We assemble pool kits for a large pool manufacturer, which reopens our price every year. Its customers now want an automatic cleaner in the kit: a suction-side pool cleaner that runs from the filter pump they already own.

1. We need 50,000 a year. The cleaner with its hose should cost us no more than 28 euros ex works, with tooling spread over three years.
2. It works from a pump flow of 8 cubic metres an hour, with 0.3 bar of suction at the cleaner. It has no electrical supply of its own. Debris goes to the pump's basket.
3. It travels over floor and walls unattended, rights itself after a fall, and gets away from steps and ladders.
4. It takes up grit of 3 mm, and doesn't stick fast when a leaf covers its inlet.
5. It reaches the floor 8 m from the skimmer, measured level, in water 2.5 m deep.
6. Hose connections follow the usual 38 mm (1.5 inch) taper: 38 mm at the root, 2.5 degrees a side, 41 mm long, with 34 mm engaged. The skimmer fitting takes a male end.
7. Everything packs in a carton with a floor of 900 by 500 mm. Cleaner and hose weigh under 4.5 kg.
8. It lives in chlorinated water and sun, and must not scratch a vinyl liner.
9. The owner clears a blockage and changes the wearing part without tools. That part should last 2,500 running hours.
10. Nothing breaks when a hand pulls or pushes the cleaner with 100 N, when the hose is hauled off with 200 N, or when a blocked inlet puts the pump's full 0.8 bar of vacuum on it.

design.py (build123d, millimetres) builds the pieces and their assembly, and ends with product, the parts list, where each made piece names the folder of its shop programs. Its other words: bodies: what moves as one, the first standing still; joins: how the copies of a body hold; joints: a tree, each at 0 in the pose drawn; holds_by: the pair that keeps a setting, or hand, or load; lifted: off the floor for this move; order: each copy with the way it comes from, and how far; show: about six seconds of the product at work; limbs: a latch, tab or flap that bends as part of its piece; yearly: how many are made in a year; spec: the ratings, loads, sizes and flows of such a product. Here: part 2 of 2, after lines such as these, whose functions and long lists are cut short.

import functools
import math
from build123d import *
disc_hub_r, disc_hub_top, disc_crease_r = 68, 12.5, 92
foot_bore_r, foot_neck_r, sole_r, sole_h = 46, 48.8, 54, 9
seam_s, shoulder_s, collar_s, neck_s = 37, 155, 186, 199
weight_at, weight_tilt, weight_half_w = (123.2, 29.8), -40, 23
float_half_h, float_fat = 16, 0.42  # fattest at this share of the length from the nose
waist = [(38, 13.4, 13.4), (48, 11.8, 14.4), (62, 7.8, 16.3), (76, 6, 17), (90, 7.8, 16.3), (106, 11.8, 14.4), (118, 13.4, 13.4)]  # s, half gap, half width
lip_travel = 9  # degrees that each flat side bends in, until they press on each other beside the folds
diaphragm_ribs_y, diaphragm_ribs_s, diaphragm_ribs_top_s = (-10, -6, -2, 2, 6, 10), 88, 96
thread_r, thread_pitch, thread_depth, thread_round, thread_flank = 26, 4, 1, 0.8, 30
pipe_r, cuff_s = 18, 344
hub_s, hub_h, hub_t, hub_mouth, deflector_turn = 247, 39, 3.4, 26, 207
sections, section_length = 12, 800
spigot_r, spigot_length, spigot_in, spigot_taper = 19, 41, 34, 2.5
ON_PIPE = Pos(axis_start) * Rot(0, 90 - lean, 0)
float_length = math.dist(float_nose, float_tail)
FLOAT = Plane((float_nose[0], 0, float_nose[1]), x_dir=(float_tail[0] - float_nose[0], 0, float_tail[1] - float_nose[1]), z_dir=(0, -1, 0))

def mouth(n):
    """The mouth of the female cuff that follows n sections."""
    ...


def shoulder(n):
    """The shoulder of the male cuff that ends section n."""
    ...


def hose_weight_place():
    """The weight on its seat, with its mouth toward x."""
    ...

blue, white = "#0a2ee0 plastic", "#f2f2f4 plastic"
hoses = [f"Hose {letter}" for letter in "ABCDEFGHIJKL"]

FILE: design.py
made = {
    "Body": ("ABS", blue), "Weight holder": ("ABS", blue), "Weight cap": ("ABS", white), "Weight cup": ("ABS", white),
    "Ballast": ("mild steel S235", "zinc steel"), "Float arm": ("ABS", blue), "Float right": ("ABS", white), "Float left": ("ABS", white),
    "Nut": ("acetal (POM)", blue), "Bushing": ("acetal (POM)", white), "Slip washer": ("acetal (POM)", white), "Clamp": ("acetal (POM)", white),
    "Foot pad": ("TPU", "#74767e plastic"), "Disc": ("TPU", blue),
    "Shell": ("PP", blue), "Diaphragm": ("silicone", "#e4d98a rubber"), "Diaphragm ring": ("acetal (POM)", white),
    "Inner pipe": ("PP", white), "Compression ring": ("acetal (POM)", white), "Outer pipe": ("ABS", white), "C-ring": ("acetal (POM)", white),
    "Deflector": ("HDPE", blue), "Female cuff": ("LDPE", white), "Male cuff": ("LDPE", white),
    "Hose weight": ("PP", blue), "Hose weight core": ("zinc", "zinc"),
}
pieces = {name: {"folder": name.lower().replace(" ", "_").replace("-", "_"), "material": material, "finish": finish}
          for name, (material, finish) in made.items()}
pieces |= {name: {"bought": f"spiral-wound pool hose 38 x 745, length {name[-1]}", "material": "LDPE", "finish": "#e9ede6 plastic"} for name in hoses}

up_pipe, to_keel = Plane(ON_PIPE).z_dir, Plane(ON_PIPE).x_dir
left, right, below = (0, 1, 0), (0, -1, 0), (0, 0, -1)


def on_pipe(s):
    return Plane(ON_PIPE).offset(s).origin


def put(copy, way, travel):
    return {"put": [copy], "from": way, "travel": travel}


def screw_on(copy, engaged, travel):
    """Down the pipe's axis, and along its thread for the last part of the way."""
    return {"put": [copy], "path": [up_pipe * engaged, up_pipe * travel], "lead": thread_pitch, "at": on_pipe(0)}


def section_steps(n, hose):
    """Both cuffs are moulded onto a length of hose, the male one first; the section is then pushed onto the spigot before it."""
    steps = [{"put": [f"{hose}-1"]}, put(f"Male cuff-{n}", mouth(n).z_dir, 20), put(f"Female cuff-{n}", -mouth(n - 1).z_dir, 25)]
    return [{"group": f"section {n}", "steps": steps}, put(f"@section {n}", mouth(n - 1).z_dir, spigot_in + 5)]


def lip(name, side):
    """One flat side of the diaphragm's waist, which bends in about the inlet end."""
    s, gap, _ = waist[1]
    x0, x1 = sorted((side * 3, side * 18))
    return {"name": name, "of": "Diaphragm-1", "box": [[x0, -11, s], [x1, 11, diaphragm_ribs_s - 2]],
            "at": [side * gap, 0, s], "axis": [0, -side, 0], "range": [0, lip_travel]}


def pulse(shut, turn, swing):
    lips = {"upper lip": lip_travel * shut, "lower lip": lip_travel * shut}
    return {"move": {**lips, "disc": 20 * turn, "deflector": 30 * turn, "swivel": swing}, "seconds": 0.5}


product = {
    "name": "Suction-side diaphragm pool cleaner",
    "yearly": 50000,
    "pieces": pieces,
    "bodies": {
        "hose": ["Outer pipe-1"],
        "head": ["Body-1", "Weight holder-1", "Weight cap-1", "Weight cup-1", "Ballast-1", "Float arm-1", "Float right-1", "Float left-1",
                 "Nut-1", "Bushing-1", "Slip washer-1", "Clamp-1", "Foot pad-1"],
        "disc": ["Disc-1"],
        "deflector": ["Deflector-1"],
    },
    "joins": [
        ["Weight cap-1", "Weight cup-1", "weld"], ["Float right-1", "Float left-1", "weld"],  # ultrasonic
        ["Ballast-1", "Weight cap-1", "press"], ["Ballast-1", "Weight cup-1", "press"],  # between the crush ribs
        ["Clamp-1", "Body-1", "snap"], ["C-ring-1", "Outer pipe-1", "snap"], ["Deflector-1", "Outer pipe-1", "snap"], ["Hose weight-1", "Hose A-1", "snap"],
        ["Compression ring-1", "Shell-1", "press"], ["Outer pipe-1", "Shell-1", "press"],  # the thread draws the pipe's plug into the socket
        # soft pieces are stretched or folded into their seats
        ["Foot pad-1", "Body-1", "snap"], ["Diaphragm ring-1", "Diaphragm-1", "snap"], ["Diaphragm-1", "Inner pipe-1", "snap"],
        ["Diaphragm-1", "Shell-1", "press"],
        # each female cuff wedges on the taper before it
        ["Female cuff-1", "Outer pipe-1", "press"],
        *[[f"Female cuff-{n + 1}", f"Male cuff-{n}", "press"] for n in range(1, sections)],
        # the melt fills the hose's spiral groove and fuses with its ribs
        *[[f"{end} cuff-{n}", f"{hose}-1", "overmould"] for n, hose in enumerate(hoses, 1) for end in ("Female", "Male")],
        ["Hose weight-1", "Hose weight core-1", "overmould"],
    ],
    "joints": [
        {"name": "swivel", "type": "hinge", "on": "hose", "moves": "head", "at": on_pipe(neck_s), "axis": up_pipe, "holds_by": "load", "lifted": True},
        {"name": "disc", "type": "hinge", "on": "head", "moves": "disc", "at": [0, 0, disc_hub_top], "axis": [0, 0, 1]},
        {"name": "deflector", "type": "hinge", "on": "hose", "moves": "deflector", "at": on_pipe(hub_s), "axis": up_pipe},
    ],
    "limbs": [lip("upper lip", -1), lip("lower lip", 1)],
    "order": [
        {"put": ["Body-1"]},
        {"group": "keel", "steps": [
            {"put": ["Weight holder-1"]}, put("Weight cup-1", left, 30), put("Ballast-1", right, 50), put("Weight cap-1", right, 30)]},
        put("@keel", up_pipe, 170),
        {"group": "float", "steps": [{"put": ["Float arm-1"]}, put("Float left-1", left, 20), put("Float right-1", right, 15)]},
        put("@float", up_pipe, 130),
        {"group": "cassette", "steps": [{"put": ["Shell-1"]}, put("Compression ring-1", up_pipe, 25), screw_on("Outer pipe-1", 12, 10)]},
        put("@cassette", -up_pipe, 430),
        put("Bushing-1", up_pipe, 200), put("C-ring-1", -to_keel, 45), put("Slip washer-1", up_pipe, 180), screw_on("Nut-1", 14, 190),
        put("Foot pad-1", below, 20), put("Disc-1", below, 30),
        put("Deflector-1", up_pipe, 140),
        # the diaphragm goes in last, through the foot, as its owner changes it; the shell's nose squeezes its waist round in passing
        {"group": "diaphragm", "steps": [{"put": ["Diaphragm-1"]}, put("Diaphragm ring-1", up_pipe, 15), put("Inner pipe-1", up_pipe, 25)]},
        put("@diaphragm", -up_pipe, 410),
        {"put": ["Clamp-1"], "path": [-up_pipe * 36, Vector(below) * 60]},
        *[step for n, hose in enumerate(hoses, 1) for step in section_steps(n, hose)],
        {"group": "hose weight", "steps": [{"put": ["Hose weight core-1"]}, put("Hose weight-1", -hose_weight_place().x_dir, 40)]},
        put("@hose weight", -hose_weight_place().x_dir, 50),
    ],
    "show": [pulse(k % 2, k, swing) for k, swing in enumerate((0, 0, 0, 0, 10, 20, 10, -10, -20, -10, 0, 0), 1)],
    "spec": {
        "grams": 4000,
        # the pump sucks, so the 0.3 bar lies under the pool's pressure
        "flows": [{"of": "water", "bar": 0.3, "in": [0, 0, 2 * sole_h], "out": shoulder(sections).offset(spigot_length - 3).origin, "bore": 10}],
        "loads": [  # a hand pulls at the float, pushes the keel aside and pulls the hose off
            {"on": "Float arm-1", "newtons": 100, "way": [0, 0, 1], "at": (ON_PIPE * FLOAT.location * Pos(float_length / 2, -float_half_h, 0)).position},
            {"on": "Weight holder-1", "newtons": 100, "way": left, "at": [weight_at[0], 0, weight_at[1]]},
            {"on": "Outer pipe-1", "newtons": 200, "way": up_pipe, "at": on_pipe(cuff_s)},
            {"in": "Shell-1", "bar": 0.8},  # the pump's vacuum at a blocked inlet, given as a pressure
        ],
    },
}
